People travelling in small groups want pictures of everyone without a stick or a passer-by. We want to sell them a pocket selfie drone: a small flying camera with four propellers that starts from the palm and works with a phone.

1. Volume is 50,000 a year. It is a middle-priced consumer product, so cost counts in every piece.
2. It must go into a jacket pocket ready to fly: at most 115 x 95 x 15 mm, with nothing to unfold.
3. Flying mass: 52 g.
4. Six minutes of hover on a charge, from a 3.7 V rechargeable supply, drawing no more than 19 W.
5. Stills of at least 10 megapixels. From 2 m away, the picture must take in a group 2 m wide.
6. It must hold its place by itself, indoors and in calm, dry air up to 35 °C, and keep its link to the phone at 15 m.
7. It is held in the hand with the propellers running. Nothing that turns may stand outside the body. If one propeller is blocked, all must stop. One press of a button must stop them too, even if the software has hung.
8. The owner must be able to change a broken propeller without tools.
9. Charging and copying go through a standard USB-C socket (mouth 8.34 x 2.56 mm) that takes ordinary cables.
10. Lights that show charging and the phone link must be visible from the side the camera looks at.
11. We are a plastics moulder with an electronics line. Assembly is by hand, with no shims and no matching of parts. No mould may have more than three side slides.

## Design

**Sixteen millimetres of motor in a 13.5-millimetre body**

Hover is the load case that sizes everything. My mass sum comes to about 58 g: 22 g of mouldings, 11 g of motors, 13 g of battery, 7 g of boards and sensors, and the rest in rotors, camera, screws and leads. That is over the 52 g asked, so I size the drives for 58 g. Each rotor then lifts 0.058 x 9.81 / 4 = 0.142 N.

Nothing may turn outside the body, so the propellers sit in four ducts, one in each corner of a flat body of 102 x 85 x 13.5 mm. The propellers are 35.7 mm across, a disc of 0.0010 m². Ideal hover power is 0.142^1.5 / √(2 x 1.2 x 0.0010) = 1.09 W each. I assume half of the shaft power becomes useful lift, so the shaft needs 2.18 W. At an estimated 22,400 rpm that is 0.93 mN m.

Could I use the whole 115 x 95 mm? The propellers could grow by about 5 mm, which cuts hover power by 12% at equal mass. But the outline's area grows by 26%. If the mouldings grow with it, they add over 5 g and take the gain back. I stay with the smaller body.

The motor is the next choice. A brushed coreless motor of 7 x 16 mm is cheap and needs one transistor. Flat brushless motors would suit the height, but each needs a three-phase bridge of six transistors, 24 in all against four. Standing upright, the coreless can alone is 16 mm tall, over the 15 mm limit before it has a propeller. So it lies flat and drives the propeller through a right-angle bevel pair, 9 teeth to 13.

The gears also help the motor. It gives 0.50 mN m per ampere, so through 13:9 at 85% efficiency hover takes 0.93 / (0.50 x 1.44 x 0.85) = 1.52 A. Direct drive would take 1.86 A and heat the 0.5 ohm winding half as much again. The motor can hold 1.7 A, or 1.05 mN m at the rotor, and reaches 2.45 A and 1.49 mN m at full power.

Each motor points at the middle of the body, where there is room. Its tail passes through a window in the duct wall and ends 20.8 mm from the rotor axis. The price is that motor seat and gear housing cover about a fifth of the duct. In return the can lies in the airstream, bare on top and vented underneath.

**A gear drive that nobody has to adjust**

The rotor shaft is 1 mm hardened stainless steel, in two bought bronze bushes. One sits in the base, the other in a cap of glass-filled nylon over the gears. In flight, lift pulls a collar on the shaft against the upper bush, and that sets the wheel's height. The pinion is pressed on against a 0.05 mm feeler laid on the motor's nose. The shaft floats by 0.13 mm in all, and the 0.12 mm backlash is there to absorb such errors without shims.

Three screws from below hold each cap. Beside the can the cap stands 0.15 mm clear of the cradle, so two of those screws clamp the motor. The cradle and two spokes, 1.1 mm thick and 3.6 mm deep, carry each housing. Even if one spoke took the full 0.23 N of lift over its 14 mm, it would see under 2 MPa.

The wheel is acetal; pinion and propellers are nylon. All drive by press fits, and general moulding tolerances are too loose for these. Their bores are held to ±0.03 mm with go and no-go pins. For the pinion's six-sided bore the mould order must say 0.73 ± 0.03 mm across the flats. I estimate that the widest propeller bore still holds 3.1 mN m against the 1.49 mN m peak, and the widest pinion bore 1.9 against 1.23. The propeller grips over only 1.5 mm, so that fingers can pull it off, at an estimated 15 N.

**Two main mouldings, split at the duct mouths**

At 50,000 a year the plastic pieces are injection moulded. The base carries floor, duct rings and motor seats. The shell carries deck, outer walls and the ducts' rounded mouths. In a body 13 mm high the hubs would stay only 0.07 mm below the deck in flight, which moulding tolerances can use up. So it is 13.5 mm high, which costs about 0.5 g and leaves 0.57 mm. I allow 0.1 mm each for base, shell, cap and propeller, 0.08 mm for the board and 0.07 mm for shaft and bush: 0.55 mm at worst. Splitting at 9 mm height leaves every motor open from above during assembly. Both are ABS with 0.95 mm walls, the thinnest I trust to fill.

The shell needs slides for the two side recesses and for the front openings, which uses up the three allowed. The rear wall must do without one. So a tongue on the base closes the USB and button openings from below, and the shell forms only their upper part. Separate side panels carry the vent holes, which the mould then forms in its opening direction.

**Filling the band between the ducts**

Front and rear duct mouths leave a band 20.7 mm wide. A lithium polymer cell of 6 x 17 x 60 mm lies along it, in the middle of the body. Its 0.55 Ah at 25C gives 13.7 A against 10.5 A at most. It lies in a nylon tray pegged to the main board, with 1 mm between cell and deck for swelling.

The board lies below, cross-shaped, and necks down to 4.3 mm between left and right ducts. An optical flow camera and an ultrasonic height sensor look through the floor to hold position. The 12-megapixel front camera sits in the wedge between the front ducts. It is fixed, so the body's tilt shows in the picture. Arms of the board reach the lamps, whose light two polycarbonate guides turn forward.

For heat, processor and radio press through soft pads on an aluminium sheet over slots in the floor. A second field of slots and the side panels vent the bay.

For safety, a shunt and amplifier watch each motor. A blocked motor draws about 3.7 V / 0.62 ohm = 6 A, and the controller stops all four above 3.5 A. The power button resets the controller through a transistor, and pull-down resistors then turn the motors off whatever the program was doing.

**Putting it together**

Lower bushes, heat sheet and pads go into the base first, then the board, so that every lead lies on top of it. Motors and rotor shafts with their wheels follow, and the gears are greased before each cap goes on. The motor leads run along the tray's rails to keyed plugs. Antenna, camera, button and tray go in next, and the battery is plugged in last. The finished shell closes over it with six screws from below, and the propellers are pressed on, like hands on each diagonal. The same six screws open it for service; the battery is not for the owner to change.

**Against the list**

1. Volume: the processes suit it. Cost: not costed; prices for pieces, moulds and assembly time have to be summed before release.
2. Size: met. It measures 102.7 x 85 x 13.5 mm, with the button's 0.7 mm, against 115 x 95 x 15 mm, and nothing unfolds. The guards of point 7, and a deck raised further for a larger cell, must stay within 15 mm.
3. Mass: missed, 58 g against 52 g. Thinner walls would recover only about 1 g. I know no cheap cure, so before release the buyer must answer: may it weigh 58 g, plus the guards of point 7?
4. Supply: met, 3.7 V. Power: missed. The motors take 4 x 2.47 V x 1.52 A = 15.0 W, and electronics and losses bring it to about 19.6 W, over the 19 W allowed; the guards would add more. Six minutes: missed. At 19.6 W they take 1.96 Wh, or 96% of the cell's 2.04 Wh, and I don't count on so much at this current; I expect five to six. A cell 7 mm thick would hold about 2.4 Wh, but has room to swell only if the deck over it is raised further; it adds weight and draws still more, so I also ask the buyer for more than 19 W, and for either that cell's weight or a shorter flight.
5. Picture: met. The module has 12 megapixels against 10, and its 70 degrees, even if measured across the diagonal, cover about 2.2 m in width at 2 m, against the 2 m asked.
6. Holding position and the 15 m link: to be tested. In 35 °C air: to be tested; I estimate the motor cans at 36 K above the air. The battery may end the flight early: 5 A through its 0.07 ohm makes 1.75 W, which at about 1 J/gK would warm its 13 g by nearly 50 K in six minutes if nothing cooled it. The controller lands at 50 °C, only 15 K above such air. The cooling has to be worked out; if it falls short, the tray needs air openings or the pack a lower resistance.
7. Nothing outside: not shown. The hubs stay 0.57 mm below the deck in flight, but tolerances take 0.55 mm at worst, and that rests on my allowances, which aren't yet set as limits on these heights. The drawings must hold them, or the deck must rise. Safe in the hand: missed. The ducts have no grille, so a finger can still reach the blades. Before release each duct must get bars below and, within the 1.5 mm of height left, a guard above that clears the hub and comes off by hand, both too close for a finger; they cost lift, so the thrust stand must run with them on. The upper guard's fixing and the stiffness of its bars have to be worked out; whether so thin a guard stays off the propeller under a gripping thumb is to be tested. Both stops are provided for and are to be tested.
8. Propeller change: to be tested for pull-off force.
9. USB-C socket: met, with a mouth of 8.34 x 2.56 mm and its face 0.24 mm inside the wall. Charging and copying: to be tested.
10. Lights: they face forward, through one window each side of the lens; how bright they look is to be tested.
11. Assembly and slides: met, with no shims, no matched parts and three slides, the most allowed, in the shell's mould. At the limits of its sizes the gear mesh opens by 0.14 mm, and it can bear 0.22 mm.

The weakest point is thrust. I estimate 1.6 times the weight on a full cell, but 1.23 at 3.5 V, and both rest on my assumed rotor efficiency. Neither counts the guards or a larger cell, which together may raise the hover current by only 12%, from 1.52 A to the 1.7 A that the motors can hold. A thrust stand is the first test. Charging at 0.3 A takes about two hours. The processor, radio and floor sensors still have to be fixed to particular types before the board's lands are final. The model still lacks the duct guards, the larger cell with its higher deck, limits on the heights that keep the hubs below the deck, and particular types for those parts.

design.py (build123d, millimetres) builds the pieces and their assembly, and ends with product, the parts list, where each made piece names the folder of its shop programs. Its other words: bodies: what moves as one, the first standing still; joins: how the copies of a body hold; joints: a tree, each at 0 in the pose drawn; stops: copies that meet at the end of a range; couples: gears, screws, belts and cables; followers: pushed along until they touch; cables: drawn only; order: each copy with the way it comes from, and how far; show: about six seconds of the product at work; yearly: how many are made in a year; spec: the ratings, loads, sizes and flows of such a product; drives: what moves each axis; balances: it walks, flies, swims or balances; tolerances: datums, sizes and fits that matter, by piece. Part 1 of 2:

FILE: design.py
"""Pocket selfie quadcopter: four ducted propellers, each turned through a bevel pair by a coreless motor that lies flat."""
import math
from functools import cache

from build123d import *


# Body; the lens looks toward -y
WIDTH, LENGTH, HEIGHT, CORNER_R, EDGE_R = 85, 102, 13.5, 21, 0.3  # high enough to keep the hubs 0.57 below the deck in flight
WALL, ROOT_R = 0.95, 0.3  # the thinnest wall that ABS safely fills
COVE_R = 0.5  # half a wall, where rings, motor seats and tongue stand on the floor
WALL_DRAFT, POST_DRAFT, SHUT_DRAFT = 0.6, 1, 4
NEST_GAP = 0.1  # round the base, inside the shell
DECK_Z = HEIGHT - WALL
SIDE_BAY, END_BAY = 48, 33  # width of the hollows under the deck, between the ducts
GRILLE_X, GRILLE_SLOTS, GRILLE_PITCH, GRILLE_L, GRILLE_W = 20, 8, 3, 14, 1.8  # two fields of slots in the floor

# Ducts: the base carries the rings, the shell their bell mouths
ROTOR_X, ROTOR_Y = 21.75, 30
DUCT_R, MOUTH_R, BELL_Z, LIP_Z, LIP_R = 18.3, 19.65, 9, 10.8, 3.6
RING_TOP = BELL_Z - NEST_GAP
NOTCH_W, NOTCH_Z, NOTCH_ANGLE = 2, 6.4, 18  # window from each front duct into the web
SPOKE_T, SPOKE_Z = 1.1, 0.6

# Drive; its x runs from the rotor axis along the motor, toward the middle of the body
AXIS_Z = 4.2  # motor axis, and the joint between cradle and cap
MOTOR_D, MOTOR_L, MOTOR_FRONT = 7, 16, 4.8  # coreless motor 716
MOTOR_SHAFT_D, MOTOR_SHAFT_OUT, MOTOR_NOSE_D, MOTOR_NOSE_L, BRUSH_CAP_SUNK = 0.8, 3.2, 2.4, 0.5, 0.4
MOTOR_TAIL = MOTOR_FRONT + MOTOR_L
MOTOR_GRIP, STRAP_LIFT = 0.04, 0.15  # the cap stands clear of the cradle beside the can, so its screws draw the strap onto it
CRADLE_R, CRADLE_START, NOSE_R = MOTOR_D / 2 + WALL, 3.8, 3.4
CRADLE_VENTS, CRADLE_VENT_W = [(6, 8.4), (11.6, 17.2)], 4.6  # from, to: the can lies bare underneath as well
TAIL_STOP_Z, TAIL_ROOM, TAIL_RIB_Y, TAIL_RIB_R = 2.6, 0.2, 2.4, 0.33  # two crush ribs push the can against the cradle's front wall
TAIL_SEAT_W, TAIL_STOP_W = 9.1, 6.9
GEAR_ROOM_R, PINION_ROOM_R, PINION_ROOM_START, GEAR_FLOOR_Z = 3.1, 2.4, 1.8, 2
DRUM_R, CAP_TOP = GEAR_ROOM_R + WALL, 8.6
STRAP_X, STRAP_Y, OUTER_POST_X = 10, 4.9, -5.4
POSTS = [(STRAP_X, STRAP_Y), (STRAP_X, -STRAP_Y), (OUTER_POST_X, 0)]
POST_Z, STRAP_W = 2.4, 2.4
POST_D, OUTER_POST_D = 3.3, 3.7  # wide enough to fill round their holes
# A screw goes up through each post into the cap. A spigot in the outer post locates the cap, and the can clocks it
CAP_SCREW_D, CAP_SCREW_L, CAP_SCREW_HEAD_D, CAP_SCREW_HEAD_H = 1.2, 5, 2.3, 1
CAP_HOLE_D, CAP_HEAD_ROOM_D, CAP_PILOT_D, CAP_PILOT_TOP = 1.45, 2.6, 0.95, 8
SPIGOT_D, SPIGOT_L, SPIGOT_PLAY, SPIGOT_LEAD = 1.9, 0.7, 0.04, 0.15
HOOD_R, HOOD_END, RAIL_H, ARCH_START, ARCH_L, ARCH_W = 4.3, 6.8, 1.3, 17.4, 1.8, 8.9
MOTOR_WINDOW_W = 9.2

# Bevel pair
# Contact ratio 1.4. It falls to 1.0 only if the mesh opens by 0.22; the sizes that set it allow 0.14 at their limits.
MODULE, PINION_TEETH, WHEEL_TEETH, PRESSURE_ANGLE, BACKLASH = 0.4, 9, 13, 25, 0.12
ADDENDUM, DEDENDUM = 1.05 * MODULE, 1.35 * MODULE
# The pinion is pressed home on a feeler that lies on the motor's nose, with the shaft at its inner stop, where the teeth's thrust
# keeps it. So the nose sets the mounting distance, and neither end float nor creep moves the pinion back by more than the feeler.
FEELER = 0.05
PINION_TOE, PINION_BACK, PINION_END = 1.7, 3.1, MOTOR_FRONT - MOTOR_NOSE_L - FEELER  # lengths from the cones' apex
PINION_HUB_D, PINION_FLATS = 4, 0.73
WHEEL_TOE, WHEEL_BACK, WHEEL_HUB_D, WHEEL_LEAD = 1.15, 2.6, 2.4, 0.3

# Rotor shaft and its bearings
# In flight the shaft's collar runs on the upper bush, which sets the mesh. At rest, and when a propeller is pressed on,
# the wheel's hub stands on the lower one. The backlash takes up that drop, so nothing is chosen or shimmed.
SHAFT_D, SHAFT_L, SHAFT_POINT, KNURL_D, KNURL_L, COLLAR_D, COLLAR_T = 1, 11, 0.2, 1.08, 1.5, 1.8, 0.35
SHAFT_Z, SEAT_FLOOR_Z, ROTOR_RISE, ROTOR_DROP = 1.1, 0.9, 0.03, 0.1
KNURL_TO = AXIS_Z + WHEEL_BACK - SHAFT_Z
KNURL_FROM, COLLAR_TOP = KNURL_TO - KNURL_L, KNURL_TO + COLLAR_T
BUSH_BORE, BUSH_D, BUSH_L, BUSH_FLANGE_D, BUSH_FLANGE_T = 1.04, 2, 1, 3, 0.3
BUSH_SEAT_D, CAP_SEAT_D = 1.97, 1.98  # light grips: hub and collar keep the flanges seated
WHEEL_FOOT = GEAR_FLOOR_Z + BUSH_FLANGE_T + ROTOR_DROP - AXIS_Z
GEAR_ROOF_Z = SHAFT_Z + COLLAR_TOP + ROTOR_RISE + BUSH_FLANGE_T

# Propeller; its z is the body's
PROP_R, BLADES = 17.85, 3
HUB_D, HUB_Z, HUB_TOP, STEM_D, STEM_Z = 3.6, 11.1, 12.9, 2.6, 9
PROP_BORE, PROP_GRIP_L, PROP_MOUTH_D = 0.94, 1.5, 1.4  # a short grip behind a long lead-in, so that fingers pull it off
PROP_VENT_D = 0.55  # the bore's floor stops on the shaft's end, and sets the blades' height
# Blade sections: radius, then leading edge, crest and trailing edge as (across, height), and the least thickness that fills
BLADE_ROOT = (0, (-1.4, 12.45), (1.9, 11.8), (5.2, 9.25), 0.85)
BLADE_TIP = (18.2, (-1.9, 12.45), (1.9, 11.7), (5.1, 9.3), 0.72)
BLADE_FOIL = [(0.03, 0.55), (0.12, 0.9), (0.3, 1), (0.55, 0.97), (0.8, 0.85), (1, 0.45)]  # share of chord, share of thickness
HEEL_ROOT, HEEL_CORNER, HEEL_R, TIP_CORNER_R = (1.4, 1), (3.6, 5), 1.5, 1.5  # the trailing edge is cut away over the gear housing

# Pinion, bevel wheel and propeller drive by their press fits. Their bores (the pinion's across its flats) are held to plus or minus
# the first limit by go and no-go pins, and the shaft's knurl to the second
BORE_LIMIT, KNURL_LIMIT = 0.03, 0.025

# Side panels
PANEL_W, PANEL_T, TAB_END, TAB_H, PANEL_GAP = 20, 1, 17, 7.8, 0.1
LEDGE_T, LEDGE_LAP, LEDGE_Z, LEDGE_LIP = 1, 1, 4.3, 0.55  # the shell's ledge behind the panel's rim and tabs
VENT_D, VENT_COLUMNS, VENT_ROWS, VENT_PITCH, VENT_RISE = 1, 7, 5, 2.5, 2.2

# Camera, and the lamp windows beside it
LENS_Z, BEZEL_D, EYE_D, BEZEL_SUNK = HEIGHT / 2, 6.2, 3, 0.15
BEZEL_FLANGE_D, BEZEL_FLANGE_T, WINDOW_D, WINDOW_T = 8.4, 0.9, 5.4, 0.3
BEZEL_FACE, FIELD_OF_VIEW = WALL - BEZEL_SUNK, 70
CAMERA_W, CAMERA_L, BARREL_D, BARREL_L, CAMERA_Y = 8.5, 5, 6.4, 1.6, -48.8  # phone module
POCKET_TOP, POCKET_SIDE_L, FLEX_W, FLEX_T, FLEX_EYE_D = 8, 1.6, 3.6, 0.15, 8.2
FLEX_LOOP_FROM, FLEX_LOOP_TO, FLEX_LOOP_H = -33, -21, 2.5  # slack
LAMP_X, GUIDE_W, GUIDE_H, GUIDE_R = 10, 1.7, 3.9, 0.3
GUIDE_LAP, GUIDE_COLLAR_T, GUIDE_TAIL, GUIDE_HEEL = 0.7, 0.8, 3.7, 1
LAMP_Y, LAMP_PITCH = -47.6, 1.05  # a red and a blue lamp under each guide's mirror face

# Main board and its fastening
BOARD_Z, BOARD_T = 3, 0.8
BOARD_TOP = BOARD_Z + BOARD_T
BOARD_END, BOARD_BAND, BOARD_EAR, BOARD_FRONT, BOARD_REAR, BOARD_DUCT_R = 40.2, 9.7, 15.6, -48.9, 48.5, 19.6
BOARD_STUB, BOARD_ARM, BOARD_BAND_FROM, BOARD_BAND_TO, BOARD_EAR_FROM, BOARD_CORNER_R = 5.4, 11.8, 13.4, 28, 35.8, 1
CAMERA_NOTCH = [(0, -42.5), (3.6, -42.5), (5.6, -45.3), (5.6, BOARD_FRONT)]
EAR_SCREW_X, EAR_SCREW_Y, END_SCREW_Y = 37.5, 13, 39
FRONT_SCREW = (0, -END_SCREW_Y)
SCREWS = [(sx * EAR_SCREW_X, sy * EAR_SCREW_Y) for sx in (1, -1) for sy in (1, -1)] + [(0, END_SCREW_Y), FRONT_SCREW]
SCREW_D, SCREW_L, SCREW_HEAD_D, SCREW_HEAD_H = 1.4, 8, 2.7, 1.16  # thread-forming pan head
SCREW_POST_D, HEAD_ROOM_D, HEAD_ROOM_H, SCREW_HOLE_D = 4.7, 3, 1.5, 1.8
BOSS_D, PILOT_D, PILOT_TOP = 3, 1.1, 11.2
BOARD_PEGS, BOARD_PEG_D, BOARD_PEG_HOLE_D = [(32.5, 10.6), (-32.5, -10.6)], 1.2, 1.4
BOARD_RESTS, REST_D = [(0, -15.5), (0, 16)], 2.2

# Units on the board
FLOW_AT, FLOW_W, FLOW_H, FLOW_LENS_D, FLOW_HOLE_D = (0, -4.5), 6, 1.7, 4, 5
SONAR_AT, SONAR_W, SONAR_H = (0, 4), 3.5, 1.3
HORN_THROAT_D, HORN_MOUTH_D, GASKET_D, GASKET_BORE, GASKET_T = 1.2, 2.4, 3.4, 1.2, 1.1  # the gasket seals the sonar's port to a horn in the floor
PROCESSOR_AT, PROCESSOR_W, PROCESSOR_H = (11.5, 0), 9, 0.9
RADIO_AT, RADIO_W, RADIO_H = (26.5, 0), 12, 1.5
CARD_AT, CARD_SOCKET_W, CARD_SOCKET_L, CARD_SOCKET_H = (-24.5, 1.5), 12, 11.4, 1.4
CARD_W, CARD_L, CARD_T = 11, 15, 0.8  # microSD, over its contacts
CARD_END, CARD_STOP_L, CARD_STOP_H, CARD_PLAY = CARD_SOCKET_L / 2 - 0.5 - CARD_L, 4, 1.6, 0.3
CAMERA_SOCKET_AT, CAMERA_SOCKET_W, CAMERA_SOCKET_L, CAMERA_SOCKET_H = (0, -15.5), 2.6, 7.2, 1  # 0.4 pitch, 24 ways
SOCKET_X, SOCKET_Y, SOCKET_W, SOCKET_L, SOCKET_H, SOCKET_WALL = 34.6, 5.7, 4.2, 4.5, 1.4, 0.4  # Pico-EZmate, 2 ways, mated from above
PLUG_TOP, PLUG_PITCH, PLUG_NECK_W = 1.65, 1.2, 2.4
BATTERY_SOCKET_AT, BATTERY_SOCKET_L, BATTERY_SOCKET_W, BATTERY_SOCKET_H = (-35.6, 0), 4.8, 2.2, 0.7  # board to board, 15 A
COAX_AT, COAX_SOCKET_W, COAX_SOCKET_D, COAX_SOCKET_H, COAX_MATED_H, COAX_PLUG_L = (33.3, 0), 2, 1.5, 0.6, 1.2, 3  # MHF4

# Rear face
USB_W, USB_H, USB_L, USB_MOUTH_W, USB_MOUTH_H, USB_DEPTH = 8.94, 3.26, 7.35, 8.34, 2.56, 6.2  # USB Type-C receptacle
USB_FACE_Y, PORT_W, PORT_H, PORT_R = 50.7, 9.3, 3.6, 0.9
SWITCH_W, SWITCH_L, SWITCH_H, PLUNGER_L = 2.8, 1.9, 1.6, 0.4
PORT_Z, BUTTON_Z = BOARD_TOP + USB_H / 2, BOARD_TOP + SWITCH_H / 2  # the button stands in line with the switch's plunger
TONGUE_W, TONGUE_Y = 23, LENGTH / 2 - WALL - NEST_GAP  # the base's tongue forms both openings up to the button's axis
BUTTON_X, BUTTON_D, BUTTON_L, BUTTON_FLANGE_D, BUTTON_FLANGE_T, BUTTON_TRAVEL, BUTTON_PLAY = 8.3, 2.6, 1.75, 3.8, 0.5, 0.25, 0.2
BUTTON_CROWN_R, BUTTON_GAP = 0.6, 0.3  # the gap is free stroke, so that no tolerance holds the switch shut
BUTTON_STROKE = BUTTON_GAP + BUTTON_TRAVEL
SWITCH_FACE_Y = TONGUE_Y - BUTTON_FLANGE_T - BUTTON_GAP - PLUNGER_L - BUTTON_TRAVEL

# Battery and its tray
# The tray stands on two rails, clear of the board's parts (1 high at most), and is pegged to the board. Its posts bear the deck,
# which leaves the cell a sixth of its thickness to swell.
CELL_L, CELL_W, CELL_T, PROTECTION_L, PROTECTION_T = 60, 17, 6, 4, 5
TRAY_Z, TRAY_FLOOR, TRAY_WALL, TRAY_PLAY, TRAY_RIM_H = BOARD_TOP + 1.15, 0.6, 0.7, 0.2, 3
TRAY_POSTS, TRAY_POST_PITCH, TRAY_POST_W, TRAY_POST_GAP, TRAY_RAIL_Y, TRAY_RAIL_L = 3, 19, 4, 0.15, 7.6, 56
TRAY_PEGS, TRAY_PEG_D, TRAY_PEG_HOLE_D = [(4.6, TRAY_RAIL_Y), (-4.6, -TRAY_RAIL_Y)], 1.8, 2
CELL_Z = TRAY_Z + TRAY_FLOOR
BATTERY_FLEX_W, BATTERY_FLEX_T, BATTERY_FLEX_Z, STIFFENER_T = 4, 0.2, CELL_Z + 0.9, 0.45
KEEPER_D, KEEPER_Z = 1.3, BOARD_TOP + BATTERY_SOCKET_H + STIFFENER_T + 0.25  # a pin under the deck keeps the plug in

# Cooling and antenna
# The spreader lies over one field of the floor's slots, bare to the outside air; the other field vents the bay.
SPREADER_L, SPREADER_W, SPREADER_T, SPREADER_R = 28, 17, 0.2, 1.5
THERMAL_PAD_W, THERMAL_PAD_T, RADIO_PAD_T, PAD_CORNER = 8, 1.2, 0.45, 0.5  # both pads are squeezed by a fifth
ANTENNA_FROM, ANTENNA_SPAN, ANTENNA_Z, ANTENNA_H, ANTENNA_T = -40, 92, 1.6, 6, 0.12  # a quarter wave at 2.4 GHz

# The four corners: name, side in x, side in y. Like hands stand on each diagonal.
CORNERS = [("front left", 1, -1), ("rear left", 1, 1), ("rear right", -1, 1), ("front right", -1, -1)]
DUCTS = [(sx * ROTOR_X, sy * ROTOR_Y) for _, sx, sy in CORNERS]
DRIVES = [Location((x, y, 0), (0, 0, math.degrees(math.atan2(-y, -x)))) for x, y in DUCTS]
ON_FLOOR = (Align.CENTER, Align.CENTER, Align.MIN)
HANGING = (Align.CENTER, Align.CENTER, Align.MAX)


def lean(height, angle=WALL_DRAFT):
    return height * math.tan(math.radians(angle))


def level(z):
    return Plane.XY.offset(z)


def across_motor(x):
    """The plane square to the motor's axis, x from the rotor's."""
    return Plane((x, 0, AXIS_Z), x_dir=(0, 1, 0), z_dir=(1, 0, 0))


def side_wall(side):
    """The inner face of a long wall: x along it, y up, z outward."""
    return Plane((side * (WIDTH / 2 - WALL), 0, 0), x_dir=(0, side, 0), z_dir=(side, 0, lean(1)))


def rear_wall(x=0, y=TONGUE_Y, z=BUTTON_Z):
    return Plane((x, y, z), x_dir=(-1, 0, 0), z_dir=(0, 1, 0))


def front_wall(y, x=0):
    return Plane((x, y, LENS_Z), x_dir=(1, 0, 0), z_dir=(0, -1, 0))


def plan(inset):
    with BuildSketch() as outline:
        RectangleRounded(WIDTH - 2 * inset, LENGTH - 2 * inset, CORNER_R - inset)
    return outline.sketch


def hull(inset, top):
    """The body's outline, set in by inset, from the floor up to top, with draft."""
    with BuildPart() as solid:
        extrude(plan(inset), amount=top, taper=WALL_DRAFT)
    return solid.part


def turned(profile):
    """A solid of revolution about z from (radius, height) corners."""
    with BuildPart() as solid:
        with BuildSketch(Plane.XZ):
            Polygon(*profile, align=None)
        revolve(axis=Axis.Z)
    return solid.part


def crush_hole(flats, depth, lead=0.2):
    """A six-sided hole down from z = 0, with a lead-in. Its flats grip a round pin; its corners give the plastic room."""
    with BuildPart() as hole:
        with BuildSketch():
            RegularPolygon(flats / 2, 6, major_radius=False)
        extrude(amount=-depth)
        Cone(flats / 2 - 0.05, flats / 2 + lead, lead + 0.05, align=HANGING)
    return hole.part


def floor_corners(part, at, width, length):
    """The open edges on the floor's upper face whose middles lie in a rectangle about at."""
    edges = part.edges().filter_by(Plane.XY).filter_by_position(Axis.Z, WALL - 0.01, WALL + 0.01)
    return [edge for edge in edges if not edge.is_closed and abs(edge.center().X - at[0]) < width / 2 + 0.01 and abs(edge.center().Y - at[1]) < length / 2 + 0.01]


def ring_inside(z):
    return DUCT_R + lean(abs(z - AXIS_Z), POST_DRAFT)


def ring_outside(z):
    return ring_inside(RING_TOP) + WALL + lean(RING_TOP - z)


def bell(grow=0):
    """The room in a duct's mouth; grown by a wall, the collar round it."""
    throat, lip = ring_inside(BELL_Z), ring_inside(LIP_Z)
    with BuildPart() as solid:
        with BuildSketch(Plane.XZ):
            with BuildLine():
                RadiusArc((lip + grow, LIP_Z), (MOUTH_R + grow, HEIGHT), LIP_R)
                Polyline((MOUTH_R + grow, HEIGHT), (0, HEIGHT), (0, BELL_Z), (throat + grow, BELL_Z), (lip + grow, LIP_Z))
            make_face()
        revolve(axis=Axis.Z)
    return solid.part


def panel_outline(grow=0):
    with BuildSketch() as outline:
        with Locations((PANEL_W / 2, HEIGHT / 2), (-PANEL_W / 2, HEIGHT / 2)):
            Ellipse(TAB_END - PANEL_W / 2 + grow, TAB_H / 2 + grow)
        with Locations((0, DECK_Z - PANEL_GAP + grow)):
            Rectangle(PANEL_W + 2 * grow, DECK_Z - PANEL_GAP + 4 * grow, align=(Align.CENTER, Align.MAX))
    return outline.sketch


def front_openings():
    with BuildSketch() as holes:
        Circle(BEZEL_D / 2 + PANEL_GAP)
        with GridLocations(2 * LAMP_X, 0, 2, 1):
            RectangleRounded(GUIDE_W + 2 * PANEL_GAP, GUIDE_H + 2 * PANEL_GAP, GUIDE_R + PANEL_GAP)
    return holes.sketch


def rear_openings():
    with BuildSketch() as holes:
        with Locations((0, PORT_Z - BUTTON_Z)):
            RectangleRounded(PORT_W, PORT_H, PORT_R)
        with Locations((-BUTTON_X, 0)):
            Circle((BUTTON_D + BUTTON_PLAY) / 2)
    return holes.sketch


def tongue_notch(depth):
    """What the shell's rear wall leaves free for the base's tongue, the port and the button."""
    with BuildPart() as notch:
        with BuildSketch(rear_wall(y=TONGUE_Y - WALL)):
            half, flare = TONGUE_W / 2 + NEST_GAP, lean(BUTTON_Z + 1, SHUT_DRAFT)
            Polygon((-half - flare, -BUTTON_Z - 1), (half + flare, -BUTTON_Z - 1), (half, PANEL_GAP), (-half, PANEL_GAP), align=None)
            add(rear_openings())
        extrude(amount=depth)
    return notch.part


@cache
def shell_room():
    """The hollow of the shell, round its collars and bosses."""
    with BuildPart() as room:
        with BuildSketch(level(BELL_Z)):
            Rectangle(2 * WIDTH, SIDE_BAY)
            Rectangle(END_BAY, 2 * LENGTH)
        extrude(amount=DECK_Z - BELL_Z, taper=2 * POST_DRAFT)
        with Locations(*DUCTS):
            add(bell(WALL), mode=Mode.SUBTRACT)
        Box(2 * WIDTH, 2 * LENGTH, BELL_Z, align=ON_FLOOR)
        add(hull(WALL, HEIGHT), mode=Mode.INTERSECT)
        with Locations(*SCREWS):
            mouth, rise = PILOT_D / 2 + 0.15, DECK_Z - BOARD_TOP
            add(turned([(mouth, BOARD_TOP), (BOSS_D / 2, BOARD_TOP), (BOSS_D / 2 + lean(rise), DECK_Z), (0, DECK_Z), (0, PILOT_TOP),
                        (PILOT_D / 2, PILOT_TOP), (PILOT_D / 2, BOARD_TOP + 0.3)]), mode=Mode.SUBTRACT)
        fillet([edge for edge in room.faces().sort_by(Axis.Z)[-1].edges() if edge.length > WALL], ROOT_R)
        with BuildSketch(side_wall(1).offset(WALL / 2), side_wall(-1).offset(WALL / 2)):
            window, end, slope = PANEL_W / 2 - LEDGE_LAP, TAB_END + LEDGE_LAP, lean(DECK_Z, POST_DRAFT)
            Polygon((0, HEIGHT), (0, DECK_Z - LEDGE_LIP), (window - slope, DECK_Z - LEDGE_LIP), (window, LEDGE_Z), (end, LEDGE_Z), (end + slope, HEIGHT), align=None)
            mirror(about=Plane.YZ)
        extrude(amount=-WALL / 2 - LEDGE_T, mode=Mode.SUBTRACT)
        with BuildSketch(level(KEEPER_Z)):
            with Locations(BATTERY_SOCKET_AT):
                Circle(KEEPER_D / 2)
        extrude(amount=HEIGHT - KEEPER_Z, taper=-WALL_DRAFT, mode=Mode.SUBTRACT)
    return room.part


@cache
def make_shell():
    with BuildPart() as shell:
        extrude(plan(0), amount=HEIGHT, taper=WALL_DRAFT)
        fillet(shell.edges().group_by(Axis.Z)[-1], EDGE_R)
        add(shell_room(), mode=Mode.SUBTRACT)
        with Locations(*DUCTS):
            add(bell(), mode=Mode.SUBTRACT)
        with BuildSketch(side_wall(1).offset(WALL - PANEL_T), side_wall(-1).offset(WALL - PANEL_T)):
            add(panel_outline(PANEL_GAP))
        extrude(amount=2 * WALL, mode=Mode.SUBTRACT)
        with BuildSketch(front_wall(WALL * 2 - LENGTH / 2)):
            add(front_openings())
        extrude(amount=3 * WALL, mode=Mode.SUBTRACT)
        add(tongue_notch(3 * WALL), mode=Mode.SUBTRACT)
    return shell.part


@cache
def drive_room():
    """The room for motor and gears between cradle and cap."""
    with BuildPart() as room:
        add(turned([(0, GEAR_FLOOR_Z), (GEAR_ROOM_R - lean(AXIS_Z - GEAR_FLOOR_Z, POST_DRAFT), GEAR_FLOOR_Z), (GEAR_ROOM_R, AXIS_Z),
                    (GEAR_ROOM_R - lean(GEAR_ROOF_Z - AXIS_Z, POST_DRAFT), GEAR_ROOF_Z), (0, GEAR_ROOF_Z)]))
        with BuildSketch(across_motor(PINION_ROOM_START)):
            Circle(PINION_ROOM_R)
        extrude(amount=MOTOR_FRONT - PINION_ROOM_START)
        with BuildSketch(across_motor(MOTOR_FRONT)):
            Circle((MOTOR_D - MOTOR_GRIP) / 2)
        extrude(amount=MOTOR_L + TAIL_ROOM)
    return room.part


@cache
def cradle_pockets():
    """Bush seat, screw holes and the spigot's socket of a cradle, with their lead-ins."""
    with BuildPart() as pockets:
        seat, socket, floor = BUSH_SEAT_D / 2, (SPIGOT_D + SPIGOT_PLAY) / 2, AXIS_Z - SPIGOT_L - NEST_GAP
        add(turned([(0, SEAT_FLOOR_Z), (seat, SEAT_FLOOR_Z), (seat, GEAR_FLOOR_Z - 0.15), (seat + 0.15, GEAR_FLOOR_Z), (0, GEAR_FLOOR_Z)]))
        with Locations(*[(x, y, POST_Z) for x, y in POSTS]):
            Cylinder(CAP_HOLE_D / 2, AXIS_Z - POST_Z, align=ON_FLOOR)
        with Locations((OUTER_POST_X, 0)):
            add(turned([(0, floor), (socket, floor), (socket, AXIS_Z - SPIGOT_LEAD), (socket + SPIGOT_LEAD, AXIS_Z), (0, AXIS_Z)]))
    return pockets.part


@cache
def duct_ring():
    """A duct's wall, with the cove that joins it to the floor."""
    corner = (ring_outside(WALL), WALL)
    foot = corner[0] + 2 * COVE_R
    with BuildPart() as ring:
        with BuildSketch(Plane.XZ) as section:
            Polygon((ring_inside(0), 0), (foot, 0), (foot, WALL), corner, (ring_outside(RING_TOP), RING_TOP), (ring_inside(RING_TOP), RING_TOP),
                    (DUCT_R, AXIS_Z), align=None)
            fillet(section.vertices().sort_by_distance(corner)[0], COVE_R)
        revolve(axis=Axis.Z)
    return ring.part


@cache
def tail_seat():
    """The seat of a motor's tail behind the ring, and the stop at its end, on their patch of floor"""
    start, end = DUCT_R + WALL / 3, MOTOR_TAIL + TAIL_ROOM
    with BuildPart() as seat:
        with Locations((start, 0)):
            Box(end - start + 2 * WALL, 2 * (CRADLE_R + WALL), WALL, align=(Align.MIN, Align.CENTER, Align.MIN))
        for length, width, top in ((end, TAIL_SEAT_W, AXIS_Z), (end + WALL, TAIL_STOP_W, TAIL_STOP_Z)):
            with BuildSketch():
                Rectangle(length, width, align=(Align.MIN, Align.CENTER))
            extrude(amount=top, taper=POST_DRAFT)
        split(bisect_by=across_motor(start), keep=Keep.TOP)
        fillet(floor_corners(seat, (end, 0), 2 * (end - DUCT_R - WALL), TAIL_SEAT_W), COVE_R)
    return seat.part


@cache
def duct():
    """One duct of the base: ring, two spokes, and the lower half of gear housing and motor seat."""
    wall_middle = DUCT_R + WALL / 2
    with BuildPart() as part:
        with BuildSketch(across_motor(0)):
            Circle(NOSE_R)
        extrude(amount=CRADLE_START)
        with BuildSketch(across_motor(CRADLE_START)):
            Circle(CRADLE_R)
        extrude(amount=DUCT_R + WALL / 3 - CRADLE_START)
        split(bisect_by=level(AXIS_Z), keep=Keep.BOTTOM)
        split(bisect_by=level(0), keep=Keep.TOP)
        # vents under the can
        with BuildSketch(level(POST_Z)):
            for start, end in CRADLE_VENTS:
                with Locations(((start + end) / 2, 0)):
                    RectangleRounded(end - start, CRADLE_VENT_W, 0.5)
        extrude(amount=-POST_Z, taper=-SHUT_DRAFT, mode=Mode.SUBTRACT)
        with BuildSketch(level(AXIS_Z)):
            Circle(DRUM_R)
        extrude(amount=-AXIS_Z, taper=POST_DRAFT)
        with BuildSketch(level(AXIS_Z)):
            with PolarLocations((GEAR_ROOM_R + wall_middle) / 2, 2, 120, 240):
                Rectangle(wall_middle - GEAR_ROOM_R, SPOKE_T)
        extrude(amount=SPOKE_Z - AXIS_Z, taper=POST_DRAFT)
        with BuildSketch(level(AXIS_Z)):
            with Locations((STRAP_X, 0)):
                SlotCenterToCenter(2 * STRAP_Y, POST_D, rotation=90)
            with Locations((OUTER_POST_X / 2, 0)):
                SlotCenterToCenter(-OUTER_POST_X, OUTER_POST_D)
        extrude(amount=POST_Z - AXIS_Z, taper=POST_DRAFT)
        # room for the heads of the cap's screws
        with Locations(*POSTS):
            Cylinder(CAP_HEAD_ROOM_D / 2, POST_Z, align=ON_FLOOR, mode=Mode.SUBTRACT)
        add(duct_ring())
        add(tail_seat())
        with BuildSketch(across_motor(DUCT_R - 2)):
            half, flare = MOTOR_WINDOW_W / 2, lean(RING_TOP, SHUT_DRAFT)
            Polygon((-half, 0), (half, 0), (half + flare, RING_TOP), (-half - flare, RING_TOP), align=None)
        extrude(amount=4, mode=Mode.SUBTRACT)
        add(drive_room(), mode=Mode.SUBTRACT)
        add(cradle_pockets(), mode=Mode.SUBTRACT)
        with Locations(*[(MOTOR_TAIL + TAIL_ROOM, side * TAIL_RIB_Y, WALL) for side in (1, -1)]):
            Cone(TAIL_RIB_R, TAIL_RIB_R / 3, TAIL_STOP_Z - WALL, align=ON_FLOOR)
    return part.part


@cache
def floor_holes():
    """Screw holes with room for the heads, the flow camera's opening, the sonar's horn and the cooling slots"""
    with BuildPart() as holes:
        with Locations(*SCREWS):
            add(turned([(0, 0), (HEAD_ROOM_D / 2 + lean(HEAD_ROOM_H, POST_DRAFT), 0), (HEAD_ROOM_D / 2, HEAD_ROOM_H),
                        (SCREW_HOLE_D / 2, HEAD_ROOM_H), (SCREW_HOLE_D / 2, BOARD_Z), (0, BOARD_Z)]))
        with BuildSketch(level(WALL)):
            with Locations(FLOW_AT):
                Circle(FLOW_HOLE_D / 2)
        extrude(amount=-WALL, taper=-25)
        with Locations(SONAR_AT):
            add(turned([(0, 0), (HORN_MOUTH_D / 2, 0), (HORN_THROAT_D / 2, WALL - 0.3), (HORN_THROAT_D / 2, WALL), (0, WALL)]))
        with BuildSketch(level(WALL)):
            with GridLocations(2 * GRILLE_X, 0, 2, 1):
                with GridLocations(GRILLE_PITCH, 0, GRILLE_SLOTS, 1):
                    SlotOverall(GRILLE_L, GRILLE_W, rotation=90)
        extrude(amount=-WALL, taper=-POST_DRAFT)
    return holes.part


def tongue():
    """The base's share of the rear wall, under port and button, with its cove"""
    corner, flare = (TONGUE_Y + lean(WALL), WALL), lean(BUTTON_Z, SHUT_DRAFT)
    with BuildPart() as wall:
        with BuildSketch(Plane.YZ) as section:
            Polygon((TONGUE_Y - WALL, 0), (LENGTH / 2, 0), (LENGTH / 2 - lean(BUTTON_Z), BUTTON_Z), (TONGUE_Y + lean(BUTTON_Z), BUTTON_Z), corner,
                    (TONGUE_Y - WALL, WALL), align=None)
            fillet(section.vertices().sort_by_distance(corner)[0], COVE_R)
        extrude(amount=TONGUE_W, both=True)
        with BuildSketch(Plane.XZ):
            Trapezoid(TONGUE_W + 2 * flare, BUTTON_Z, 90 - SHUT_DRAFT, align=(Align.CENTER, Align.MIN))
        extrude(amount=-LENGTH, mode=Mode.INTERSECT)
        with BuildSketch(rear_wall(y=TONGUE_Y - WALL)):
            add(rear_openings())
        extrude(amount=3 * WALL, mode=Mode.SUBTRACT)
    return wall.part


def nest():
    """What the base may fill inside the shell. At the body's corners it trims the rings' coves with the floor."""
    with BuildPart() as room:
        extrude(plan(WALL + NEST_GAP), amount=WALL + COVE_R, taper=SHUT_DRAFT)
        with Locations((0, 0, WALL + COVE_R)):
            Box(WIDTH, LENGTH, HEIGHT, align=ON_FLOOR)
    return room.part


@cache
def make_base():
    camera_back, pocket = CAMERA_Y + CAMERA_L, CAMERA_W / 2 + NEST_GAP
    card_stop = (CARD_AT[0], CARD_AT[1] + CARD_END - CARD_PLAY - WALL / 2)
    with BuildPart() as base:
        Box(WIDTH, LENGTH, WALL, align=ON_FLOOR)
        with Locations(*DUCTS):
            Hole(DUCT_R + WALL / 2)
        with Locations(*DRIVES):
            add(drive_room(), mode=Mode.SUBTRACT)
            add(duct())
        add(nest(), mode=Mode.INTERSECT)
        for side in (1, -1):
            angle = math.radians(NOTCH_ANGLE)
            with BuildSketch(Plane((side * ROTOR_X, -ROTOR_Y, NOTCH_Z), x_dir=(-math.sin(angle), -side * math.cos(angle), 0),
                                   z_dir=(-side * math.cos(angle), math.sin(angle), 0)).offset(DUCT_R - 1)):
                half, flare = NOTCH_W / 2, lean(AXIS_Z, SHUT_DRAFT)
                Polygon((-half, 0), (half, 0), (half + flare, AXIS_Z), (-half - flare, AXIS_Z), align=None)
            extrude(amount=3, mode=Mode.SUBTRACT)
        add(tongue())
        # posts under the board
        with BuildSketch(level(WALL)):
            with Locations(*SCREWS):
                Circle(SCREW_POST_D / 2)
            with Locations(*BOARD_PEGS, *BOARD_RESTS):
                Circle(REST_D / 2)
        extrude(amount=BOARD_Z - WALL, taper=POST_DRAFT)
        fillet([edge for edge in base.edges().filter_by_position(Axis.Z, WALL - 0.01, WALL + 0.01) if edge.is_closed and edge.radius < SCREW_POST_D], ROOT_R)
        with BuildSketch(level(BOARD_Z)):
            with Locations(*BOARD_PEGS):
                Circle(BOARD_PEG_D / 2)
        extrude(amount=BOARD_T, taper=SHUT_DRAFT)
        # stop that keeps the card in its socket
        with BuildSketch(level(WALL)):
            with Locations(card_stop):
                Rectangle(CARD_STOP_L, WALL)
        extrude(amount=CARD_STOP_H, taper=POST_DRAFT)
        fillet(floor_corners(base, card_stop, CARD_STOP_L, WALL), ROOT_R)
        # camera pocket: a rib at each side, two behind, and a sill
        with BuildSketch(level(WALL)):
            with Locations((pocket - NEST_GAP / 2, CAMERA_Y + BARREL_L)):
                Rectangle(WALL, POCKET_SIDE_L, align=Align.MIN)
            with Locations((FLEX_W / 2 + 0.3, camera_back)):
                Rectangle(1.2, WALL, align=Align.MIN)
            mirror(about=Plane.YZ)
        extrude(amount=POCKET_TOP - WALL, taper=WALL_DRAFT)
        with Locations((0, CAMERA_Y + BARREL_L + POCKET_SIDE_L / 2, WALL)):
            Box(2 * pocket + WALL, WALL, LENS_Z - CAMERA_W / 2 - WALL, align=ON_FLOOR)
        fillet(floor_corners(base, (0, camera_back), 2 * (pocket + WALL), 2 * (CAMERA_L - BARREL_L)), ROOT_R)
        add(floor_holes(), mode=Mode.SUBTRACT)
    return base.part


@cache
def cap_pockets():
    """Bush seat and the screws' pilot holes of a cap."""
    seat = CAP_SEAT_D / 2
    with BuildPart() as pockets:
        add(turned([(0, GEAR_ROOF_Z), (seat + 0.15, GEAR_ROOF_Z), (seat, GEAR_ROOF_Z + 0.15), (seat, CAP_TOP), (0, CAP_TOP)]))
        with Locations(*[(x, y, CAP_PILOT_TOP) for x, y in POSTS]):
            Cylinder(CAP_PILOT_D / 2, CAP_PILOT_TOP - AXIS_Z + SPIGOT_L, align=HANGING)
    return pockets.part


@cache
def strap_relief():
    """The gap between cap and cradle, from the gear housing to the motor's tail."""
    with BuildPart() as relief:
        with BuildSketch(Plane.XZ):
            start, top = CRADLE_START - 1, AXIS_Z + STRAP_LIFT
            Polygon((start - 0.3, AXIS_Z - STRAP_LIFT), (MOTOR_TAIL, AXIS_Z - STRAP_LIFT), (MOTOR_TAIL, top), (start + 0.3, top), align=None)
        extrude(amount=2 * STRAP_Y, both=True)
    return relief.part


@cache
def make_motor_cap():
    with BuildPart() as cap:
        with BuildSketch(across_motor(0)):
            Circle(NOSE_R)
        extrude(amount=CRADLE_START)
        with BuildSketch(across_motor(CRADLE_START)):
            Circle(HOOD_R)
        extrude(amount=ARCH_START + ARCH_L / 2 - CRADLE_START)
        split(bisect_by=level(AXIS_Z), keep=Keep.TOP)
        # the can shows between hood, strap and arch; two rails remain
        with Locations((HOOD_END, 0, AXIS_Z + RAIL_H)):
            Box(MOTOR_L, 3 * HOOD_R, HOOD_R, align=(Align.MIN, Align.CENTER, Align.MIN), mode=Mode.SUBTRACT)
        with BuildSketch(level(AXIS_Z)):
            Circle(DRUM_R)
        extrude(amount=CAP_TOP - AXIS_Z, taper=POST_DRAFT)
        with BuildSketch(level(AXIS_Z)):
            with Locations((STRAP_X, 0)):
                SlotCenterToCenter(2 * STRAP_Y, STRAP_W, rotation=90)
            with Locations((OUTER_POST_X / 2, 0)):
                SlotCenterToCenter(-OUTER_POST_X, STRAP_W)
            with Locations((ARCH_START + ARCH_L / 2, 0)):
                RectangleRounded(ARCH_L, ARCH_W, 0.3)
        extrude(amount=CAP_TOP - AXIS_Z, taper=POST_DRAFT)
        fillet(cap.faces().filter_by(Plane.XY).group_by(Axis.Z)[-1].edges(), 0.15)
        add(drive_room(), mode=Mode.SUBTRACT)
        add(strap_relief(), mode=Mode.SUBTRACT)
        with Locations((OUTER_POST_X, 0, AXIS_Z)):
            Cylinder(SPIGOT_D / 2, SPIGOT_L, align=HANGING)
        chamfer(cap.edges().group_by(Axis.Z)[0], SPIGOT_LEAD)
        add(cap_pockets(), mode=Mode.SUBTRACT)
    return cap.part


def camber(row):
    """The mean line of a blade's section, in the plane of (across, height)."""
    return Edge.make_three_point_arc(*[Vector(*point) for point in row[1:4]])


def blade_section(row):
    line, thickness = camber(row), row[4]
    back, face = ([(line @ at) + (line % at).rotate(Axis.Z, 90) * side * share * thickness / 2 for at, share in BLADE_FOIL] for side in (1, -1))
    with BuildSketch() as section:
        with BuildLine():
            Spline(*reversed(back), line @ 0, *face)
            Line(face[-1], back[-1])
        make_face()
    return section.sketch


def blade_outline():
    """A blade seen from above; the leading edge is left to its sections."""
    lead = BLADE_TIP[1][0] - 0.4
    with BuildSketch() as outline:
        Polygon((0, lead), (2 * PROP_R, lead), (2 * PROP_R, HEEL_CORNER[1]), HEEL_CORNER, HEEL_ROOT, (0, 0), align=None)
        Circle(PROP_R, mode=Mode.INTERSECT)
        heel, tip = outline.vertices().group_by(Axis.Y)[-1].sort_by(Axis.X)
        fillet(heel, HEEL_R)
        fillet(outline.vertices().sort_by_distance(tip)[0], TIP_CORNER_R)
        fillet(outline.vertices().sort_by_distance((PROP_R, lead, 0))[0], TIP_CORNER_R)
    return outline.sketch


@cache
def blade():
    with BuildPart() as part:
        for row in (BLADE_ROOT, BLADE_TIP):
            with BuildSketch(Plane.YZ.offset(row[0])):
                add(blade_section(row))
        loft(ruled=True)
        extrude(blade_outline(), amount=2 * HEIGHT, mode=Mode.INTERSECT)
    return part.part


@cache
def propeller_bore():
    bore, vent, floor = PROP_BORE / 2, PROP_VENT_D / 2, SHAFT_Z + SHAFT_L
    grip = floor - SHAFT_POINT - PROP_GRIP_L
    return turned([(0, STEM_Z), (PROP_MOUTH_D / 2, STEM_Z), (bore, grip), (bore, floor), (vent, floor), (vent, HUB_TOP), (0, HUB_TOP)])


@cache
def make_propeller_cw():
    with BuildPart() as propeller:
        add(turned([(0, STEM_Z), (STEM_D / 2 - lean(HUB_Z - STEM_Z, POST_DRAFT), STEM_Z), (STEM_D / 2, HUB_Z), (HUB_D / 2, HUB_Z), (HUB_D / 2, HUB_TOP), (0, HUB_TOP)]))
        with PolarLocations(0, BLADES):
            add(blade())
        add(propeller_bore(), mode=Mode.SUBTRACT)
        with Locations((0, 0, HUB_TOP)):
            Cone(PROP_VENT_D / 2 - 0.05, PROP_BORE / 2, 0.25, align=HANGING, mode=Mode.SUBTRACT)
    return propeller.part


@cache
def make_propeller_ccw():
    with BuildPart() as propeller:
        add(mirror(make_propeller_cw(), about=Plane.XZ, mode=Mode.PRIVATE))
    return propeller.part


def tooth_gap(teeth, mate):
    """One gap of a straight bevel gear whose apex is the origin: an involute on the back cone, run toward the apex."""
    cone, reach = math.atan2(teeth, mate), MODULE * math.hypot(teeth, mate) / 2
    pitch_r, pressure = reach * math.tan(cone), math.radians(PRESSURE_ANGLE)
    base_r, involute = pitch_r * math.cos(pressure), lambda a: math.tan(a) - a

    def flank(r):
        half = (math.pi * MODULE / 2 + BACKLASH * teeth / (teeth + mate)) / (2 * pitch_r) - involute(pressure) + involute(math.acos(min(base_r / r, 1)))
        return r * math.sin(half), r * math.cos(half) - pitch_r

    points = [flank(pitch_r + h) for h in (-DEDENDUM, -DEDENDUM / 2, 0, ADDENDUM / 2, 1.2 * ADDENDUM)]
    along = Vector(math.sin(cone), 0, math.cos(cone))
    with BuildPart() as gap:
        for size in (0.3, 1.5):
            with BuildSketch(Plane(along * reach * size, x_dir=(0, -1, 0), z_dir=along)):
                right, left = ([(side * x * size, y * size) for x, y in points] for side in (1, -1))
                with BuildLine():
                    Spline(*right)
                    Polyline(right[-1], (0, 3 * ADDENDUM * size), left[-1])
                    Spline(*left)
                    Line(left[0], right[0])
                make_face()
        loft(ruled=True)
    return gap.part


def bevel_teeth(teeth, mate, toe, back):
    """The toothed part of a bevel gear, between toe and back along z from the apex."""
    cone = math.atan2(teeth, mate)
    tip_r, tip_z = MODULE * teeth / 2 + ADDENDUM * math.cos(cone), MODULE * mate / 2 - ADDENDUM * math.sin(cone)
    with BuildPart() as gear:
        add(turned([(0, toe), (tip_r * toe / tip_z, toe), (tip_r, tip_z), (tip_r, back), (0, back)]))
        with PolarLocations(0, teeth):
            add(tooth_gap(teeth, mate), mode=Mode.SUBTRACT)
    return gear.part


@cache
def make_pinion():
    with BuildPart() as pinion:
        add(bevel_teeth(PINION_TEETH, WHEEL_TEETH, PINION_TOE, PINION_BACK))
        with BuildSketch(level(PINION_BACK)):
            Circle(PINION_HUB_D / 2)
        extrude(amount=PINION_END - PINION_BACK, taper=POST_DRAFT)
        with Locations((0, 0, PINION_END)):
            add(crush_hole(PINION_FLATS, PINION_END), mode=Mode.SUBTRACT)
    return pinion.part


@cache
def make_bevel_wheel():
    with BuildPart() as wheel:
        add(bevel_teeth(WHEEL_TEETH, PINION_TEETH, WHEEL_TOE, WHEEL_BACK))
        with BuildSketch(level(WHEEL_TOE)):
            Circle(WHEEL_HUB_D / 2)
        extrude(amount=WHEEL_FOOT - WHEEL_TOE, taper=POST_DRAFT)
        with Locations((0, 0, WHEEL_BACK)):
            CounterSinkHole(SHAFT_D / 2, SHAFT_D / 2 + lean(WHEEL_LEAD, 30), counter_sink_angle=60)
    return wheel.part


def make_rotor_shaft():
    with BuildPart() as shaft:
        Cylinder(SHAFT_D / 2, SHAFT_L, align=ON_FLOOR)
        chamfer(shaft.edges().filter_by(GeomType.CIRCLE), SHAFT_POINT)
        with Locations((0, 0, KNURL_FROM)):
            Cylinder(KNURL_D / 2, KNURL_L, align=ON_FLOOR)  # straight knurl under the bevel wheel, at its crests' diameter
        with Locations((0, 0, KNURL_TO)):
            Cylinder(COLLAR_D / 2, COLLAR_T, align=ON_FLOOR)
    return shaft.part


def make_bush():
    with BuildPart() as bush:
        Cylinder(BUSH_D / 2, BUSH_L, align=HANGING)
        chamfer(bush.edges().group_by(Axis.Z)[0], 0.1)
        Cylinder(BUSH_FLANGE_D / 2, BUSH_FLANGE_T, align=ON_FLOOR)
        Hole(BUSH_BORE / 2)
    return bush.part

def make_motor_can():
    with BuildPart() as can:
        Cylinder(MOTOR_D / 2, MOTOR_L, align=HANGING)
        fillet(can.edges().group_by(Axis.Z)[-1], 0.4)
        Cylinder(MOTOR_NOSE_D / 2, MOTOR_NOSE_L, align=ON_FLOOR)
        with Locations((0, 0, -MOTOR_L)):
            Cylinder(MOTOR_D / 2 - 0.5, BRUSH_CAP_SUNK, align=ON_FLOOR, mode=Mode.SUBTRACT)  # the brush cap lies inside the rim
        with Locations((0, 0, MOTOR_NOSE_L)):
            Hole(MOTOR_SHAFT_D / 2 + 0.03, MOTOR_L - 1.5)
    return can.part


def make_motor_shaft():
    with BuildPart() as shaft:
        with Locations((0, 0, MOTOR_SHAFT_OUT)):
            Cylinder(MOTOR_SHAFT_D / 2, MOTOR_SHAFT_OUT + MOTOR_L - 3, align=HANGING)
        chamfer(shaft.edges().group_by(Axis.Z)[-1], 0.1)
    return shaft.part


def vent_holes():
    with BuildSketch() as holes:
        with Locations((0, HEIGHT / 2)):
            with GridLocations(VENT_PITCH, VENT_RISE, VENT_COLUMNS, VENT_ROWS):
                Circle(VENT_D / 2)
    return holes.sketch


@cache
def make_side_panel():
    with BuildPart() as panel:
        with BuildSketch(level(WALL)):
            add(panel_outline())
            add(vent_holes(), mode=Mode.SUBTRACT)
        extrude(amount=-PANEL_T)
    return panel.part


@cache
def make_lens_bezel():
    seat, eye, ledge, land = WINDOW_D / 2 + PANEL_GAP, EYE_D / 2, BEZEL_FACE - WINDOW_T, 0.2 - BEZEL_FLANGE_T
    with BuildPart() as bezel:
        with BuildSketch(Plane.XZ):
            Polygon((eye, -BEZEL_FLANGE_T), (BEZEL_FLANGE_D / 2, -BEZEL_FLANGE_T), (BEZEL_FLANGE_D / 2, 0), (BEZEL_D / 2, 0), (BEZEL_D / 2, BEZEL_FACE),
                    (seat, BEZEL_FACE), (seat, ledge), (eye + lean(ledge - land, FIELD_OF_VIEW / 2), ledge), (eye, land), align=None)
        revolve(axis=Axis.Z)
    return bezel.part


def make_lens_window():
    with BuildPart() as window:
        Cylinder(WINDOW_D / 2, WINDOW_T, align=HANGING)
    return window.part


def make_camera_module():
    with BuildPart() as camera:
        Cylinder(BARREL_D / 2, BARREL_L, align=HANGING)
        chamfer(camera.edges().group_by(Axis.Z)[-1], 0.4)
        with BuildSketch(level(-BARREL_L)):
            RectangleRounded(CAMERA_W, CAMERA_W, 0.4)
        extrude(amount=BARREL_L - CAMERA_L)
        Cone(0.7, 1.3, 0.4, align=HANGING, mode=Mode.SUBTRACT)  # the lens's front stop
    return camera.part


def make_camera_flex():
    """From the camera's back, round the front screw's boss and through the web, to the plug on the board."""
    start, end = CAMERA_Y + CAMERA_L, CAMERA_SOCKET_AT[1] + CAMERA_SOCKET_L / 2 + 0.4
    with BuildPart() as flex:
        with BuildSketch():
            with Locations((0, (start + end) / 2)):
                Rectangle(FLEX_W, end - start)
            with Locations(FRONT_SCREW):
                Circle(FLEX_EYE_D / 2)
                Circle(BOSS_D / 2 + 0.4, mode=Mode.SUBTRACT)
        extrude(amount=2 * FLEX_LOOP_H)
        with BuildSketch(Plane.YZ):
            with BuildLine() as path:
                Line((start, 0), (FLEX_LOOP_FROM, 0))
                Spline((FLEX_LOOP_FROM, 0), ((FLEX_LOOP_FROM + FLEX_LOOP_TO) / 2, FLEX_LOOP_H), (FLEX_LOOP_TO, 0), tangents=((1, 0), (1, 0)))
                Line((FLEX_LOOP_TO, 0), (end, 0))
                add(path.line.moved(Pos(0, FLEX_T)))
                for y in (start, end):
                    Line((y, 0), (y, FLEX_T))
            make_face()
        extrude(amount=FLEX_EYE_D, both=True, mode=Mode.INTERSECT)
        with Locations(CAMERA_SOCKET_AT):
            Box(FLEX_W, CAMERA_SOCKET_L, 3 * FLEX_T, align=ON_FLOOR)  # stiffener
            Box(CAMERA_SOCKET_W - 1.18, CAMERA_SOCKET_L - 1.18, CAMERA_SOCKET_H - 0.3, align=HANGING)
    return flex.part


def stacking_socket(width, length, height, wall):
    """The board's half of a board-to-board connector."""
    with BuildPart() as socket:
        Box(width, length, height, align=ON_FLOOR)
        with Locations((0, 0, height / 4)):
            Box(width - 2 * wall, length - 2 * wall, height, align=ON_FLOOR, mode=Mode.SUBTRACT)
    return socket.part


def make_camera_socket():
    return stacking_socket(CAMERA_SOCKET_W, CAMERA_SOCKET_L, CAMERA_SOCKET_H, 0.6)


def make_battery_socket():
    return stacking_socket(BATTERY_SOCKET_L, BATTERY_SOCKET_W, BATTERY_SOCKET_H, 0.4)


@cache
def board_outline():
    """A cross between the ducts, with an ear at each side screw, an arm to the port, and one that forks round the camera to the lamps."""
    side = [(BOARD_ARM, ROTOR_Y), (BOARD_STUB, ROTOR_Y), (BOARD_STUB, BOARD_EAR), (BOARD_BAND_FROM, BOARD_BAND), (BOARD_BAND_TO, BOARD_BAND),
            (BOARD_EAR_FROM, BOARD_EAR), (BOARD_END, BOARD_EAR)]
    port = [(BOARD_ARM, BOARD_REAR), (BOARD_STUB + 1, BOARD_REAR), (BOARD_STUB, BOARD_REAR + 1), (0, BOARD_REAR + 1)]
    with BuildSketch() as outline:
        Polygon(*CAMERA_NOTCH, (BOARD_ARM, BOARD_FRONT), *[(x, -y) for x, y in side], *reversed(side), *port, align=None)
        mirror(about=Plane.YZ)
        with Locations(*DUCTS):
            Circle(BOARD_DUCT_R, mode=Mode.SUBTRACT)
        fillet(outline.vertices(), BOARD_CORNER_R)
    return outline.sketch


@cache
def make_main_board():
    with BuildPart() as board:
        extrude(board_outline(), amount=BOARD_T)
        for places, diameter in ((SCREWS, SCREW_HOLE_D), (BOARD_PEGS, BOARD_PEG_HOLE_D), (TRAY_PEGS, TRAY_PEG_HOLE_D)):
            with Locations(*places):
                Hole(diameter / 2)
    return board.part


def chip(width, height):
    with BuildPart() as body:
        Box(width, width, height, align=HANGING)
        chamfer(body.edges().filter_by(Axis.Z), 0.2)
    return body.part


def make_image_processor():
    return chip(PROCESSOR_W, PROCESSOR_H)


def make_radio_module():
    with BuildPart() as module:
        add(chip(RADIO_W, RADIO_H / 3))
        add(chip(RADIO_W - 1.6, RADIO_H))  # shield can
    return module.part


def make_flow_camera():
    with BuildPart() as camera:
        add(chip(FLOW_W, FLOW_H))
        Cylinder(FLOW_LENS_D / 2, BOARD_Z - 0.4, align=HANGING)
        with Locations((0, 0, 0.4 - BOARD_Z)):
            Cone(1.2, 0.5, 0.4, align=ON_FLOOR, mode=Mode.SUBTRACT)
    return camera.part


def make_sonar():
    with BuildPart() as sonar:
        add(chip(SONAR_W, SONAR_H))
        with Locations((0, 0, -SONAR_H)):
            Cylinder(0.4, 0.3, align=ON_FLOOR, mode=Mode.SUBTRACT)  # sound port
    return sonar.part


def make_sonar_gasket():
    with BuildPart() as gasket:
        Cylinder(GASKET_D / 2, GASKET_T, align=ON_FLOOR)
        Hole(GASKET_BORE / 2)
    return gasket.part


def make_card_socket():
    with BuildPart() as socket:
        Box(CARD_SOCKET_W, CARD_SOCKET_L, CARD_SOCKET_H, align=HANGING)
        with Locations((0, -0.5, -0.4)):
            Box(CARD_W + 0.1, CARD_SOCKET_L, CARD_T - 0.02, align=HANGING, mode=Mode.SUBTRACT)  # microSD slot; its contacts grip the card
    return socket.part


def make_memory_card():
    with BuildPart() as card:
        with BuildSketch():
            with Locations((0, CARD_END + CARD_L / 2)):
                RectangleRounded(CARD_W, CARD_L, 0.8)
        extrude(amount=-CARD_T)
    return card.part


def plug_outline(grow=0):
    """A motor plug from above. The neck that its leads leave by keys it."""
    with BuildSketch() as outline:
        Rectangle(SOCKET_W - 2 * (SOCKET_WALL - grow), SOCKET_L - 2 * (SOCKET_WALL - grow))
        Rectangle(PLUG_NECK_W + 2 * grow, SOCKET_L / 2, align=(Align.CENTER, Align.MIN))
    return outline.sketch


def make_motor_socket():
    with BuildPart() as socket:
        Box(SOCKET_W, SOCKET_L, SOCKET_H, align=ON_FLOOR)
        with BuildSketch(level(SOCKET_WALL)):
            add(plug_outline(-0.01))
        extrude(amount=SOCKET_H, mode=Mode.SUBTRACT)
    return socket.part


def make_motor_plug():
    with BuildPart() as plug:
        with BuildSketch(level(SOCKET_WALL)):
            add(plug_outline())
        extrude(amount=PLUG_TOP - SOCKET_WALL)
    return plug.part


def make_antenna_socket():
    with BuildPart() as socket:
        Box(COAX_SOCKET_W, COAX_SOCKET_W, COAX_SOCKET_H / 4, align=ON_FLOOR)
        Cylinder(COAX_SOCKET_D / 2, COAX_SOCKET_H, align=ON_FLOOR)
    return socket.part


def make_antenna_plug():
    with BuildPart() as plug:
        with Locations((0, 0, COAX_MATED_H)):
            Cylinder(COAX_SOCKET_W / 2, COAX_MATED_H - COAX_SOCKET_H / 4, align=HANGING)
            Box(COAX_PLUG_L, 1, 0.9, align=(Align.MIN, Align.CENTER, Align.MAX))  # crimp
        Cylinder(COAX_SOCKET_D / 2 - 0.01, COAX_SOCKET_H + 0.1, align=ON_FLOOR, mode=Mode.SUBTRACT)
    return plug.part


def make_usb_socket():
    with BuildPart() as socket:
        with BuildSketch():
            RectangleRounded(USB_W, USB_H, USB_H / 2 - 0.05)
        extrude(amount=-USB_L)
        with BuildSketch():
            SlotOverall(USB_MOUTH_W, USB_MOUTH_H)
        extrude(amount=-USB_DEPTH, mode=Mode.SUBTRACT)
        with Locations((0, 0, -1)):
            Box(6.7, 0.7, USB_DEPTH, align=HANGING)  # tongue
    return socket.part


def make_switch_body():
    with BuildPart() as body:
        Box(SWITCH_W, SWITCH_H, SWITCH_L, align=HANGING)
        Box(1.1, 0.7, 1, align=HANGING, mode=Mode.SUBTRACT)
    return body.part


def make_switch_plunger():
    with BuildPart() as plunger:
        with Locations((0, 0, BUTTON_TRAVEL)):
            Box(1.7, 1.2, PLUNGER_L, align=ON_FLOOR)
            Box(1, 0.6, 0.9, align=HANGING)
    return plunger.part


@cache
def make_power_button():
    with BuildPart() as button:
        Cylinder(BUTTON_D / 2, BUTTON_L, align=ON_FLOOR)
        fillet(button.edges().group_by(Axis.Z)[-1], BUTTON_CROWN_R)
        Cylinder(BUTTON_FLANGE_D / 2, BUTTON_FLANGE_T, align=HANGING)
    return button.part


@cache
def make_light_guide():
    with BuildPart() as guide:
        for lap, length, draft in ((0, BEZEL_FACE, 0), (GUIDE_LAP, -GUIDE_COLLAR_T, 0), (0, -GUIDE_TAIL, POST_DRAFT)):  # window, collar, tail
            with BuildSketch():
                RectangleRounded(GUIDE_W + 2 * lap, GUIDE_H + 2 * lap, GUIDE_R + lap)
            extrude(amount=length, taper=draft)
        with BuildSketch(Plane.YZ):  # mirror face over the lamps
            heel, rise = GUIDE_HEEL - GUIDE_H / 2, GUIDE_TAIL - GUIDE_COLLAR_T
            Polygon((heel, -GUIDE_TAIL), (heel + rise, -GUIDE_TAIL), (heel + rise, -GUIDE_COLLAR_T), align=None)
        extrude(amount=GUIDE_W, both=True, mode=Mode.SUBTRACT)
    return guide.part


def make_battery_cell():
    with BuildPart() as cell:
        with Locations((PROTECTION_L / 2, 0)):
            Box(CELL_L - PROTECTION_L, CELL_W, CELL_T, align=ON_FLOOR)
        fillet(cell.edges().filter_by(Axis.X), 1.2)
        fillet(cell.faces().sort_by(Axis.X)[-1].edges(), 0.6)
    return cell.part


def make_battery_protection():
    with BuildPart() as board:
        with Locations(((PROTECTION_L - CELL_L) / 2, 0, CELL_T / 2)):
            Box(PROTECTION_L, CELL_W - 1.5, PROTECTION_T)
        fillet(board.faces().sort_by(Axis.X)[0].edges(), 0.4)
    return board.part


def make_battery_flex():
    """From the protection board, through the tray's end wall and down to its plug; it fits one way only."""
    start, end = -CELL_L / 2, BATTERY_SOCKET_AT[0] + BATTERY_SOCKET_L / 2
    seat = BOARD_TOP + BATTERY_SOCKET_H
    with BuildPart() as flex:
        with BuildSketch(Plane.XZ):
            with BuildLine():
                for lift in (0, BATTERY_FLEX_T):
                    Spline((start, BATTERY_FLEX_Z + lift), (end, seat + lift), tangents=((-1, 0), (-1, 0)))
                for x, z in ((start, BATTERY_FLEX_Z), (end, seat)):
                    Line((x, z), (x, z + BATTERY_FLEX_T))
            make_face()
        extrude(amount=BATTERY_FLEX_W / 2, both=True)
        with Locations((*BATTERY_SOCKET_AT, seat)):
            Box(BATTERY_SOCKET_L, BATTERY_FLEX_W, STIFFENER_T, align=ON_FLOOR)
            Box(BATTERY_SOCKET_L - 0.78, BATTERY_SOCKET_W - 0.78, BATTERY_SOCKET_H - 0.2, align=HANGING)
    return flex.part
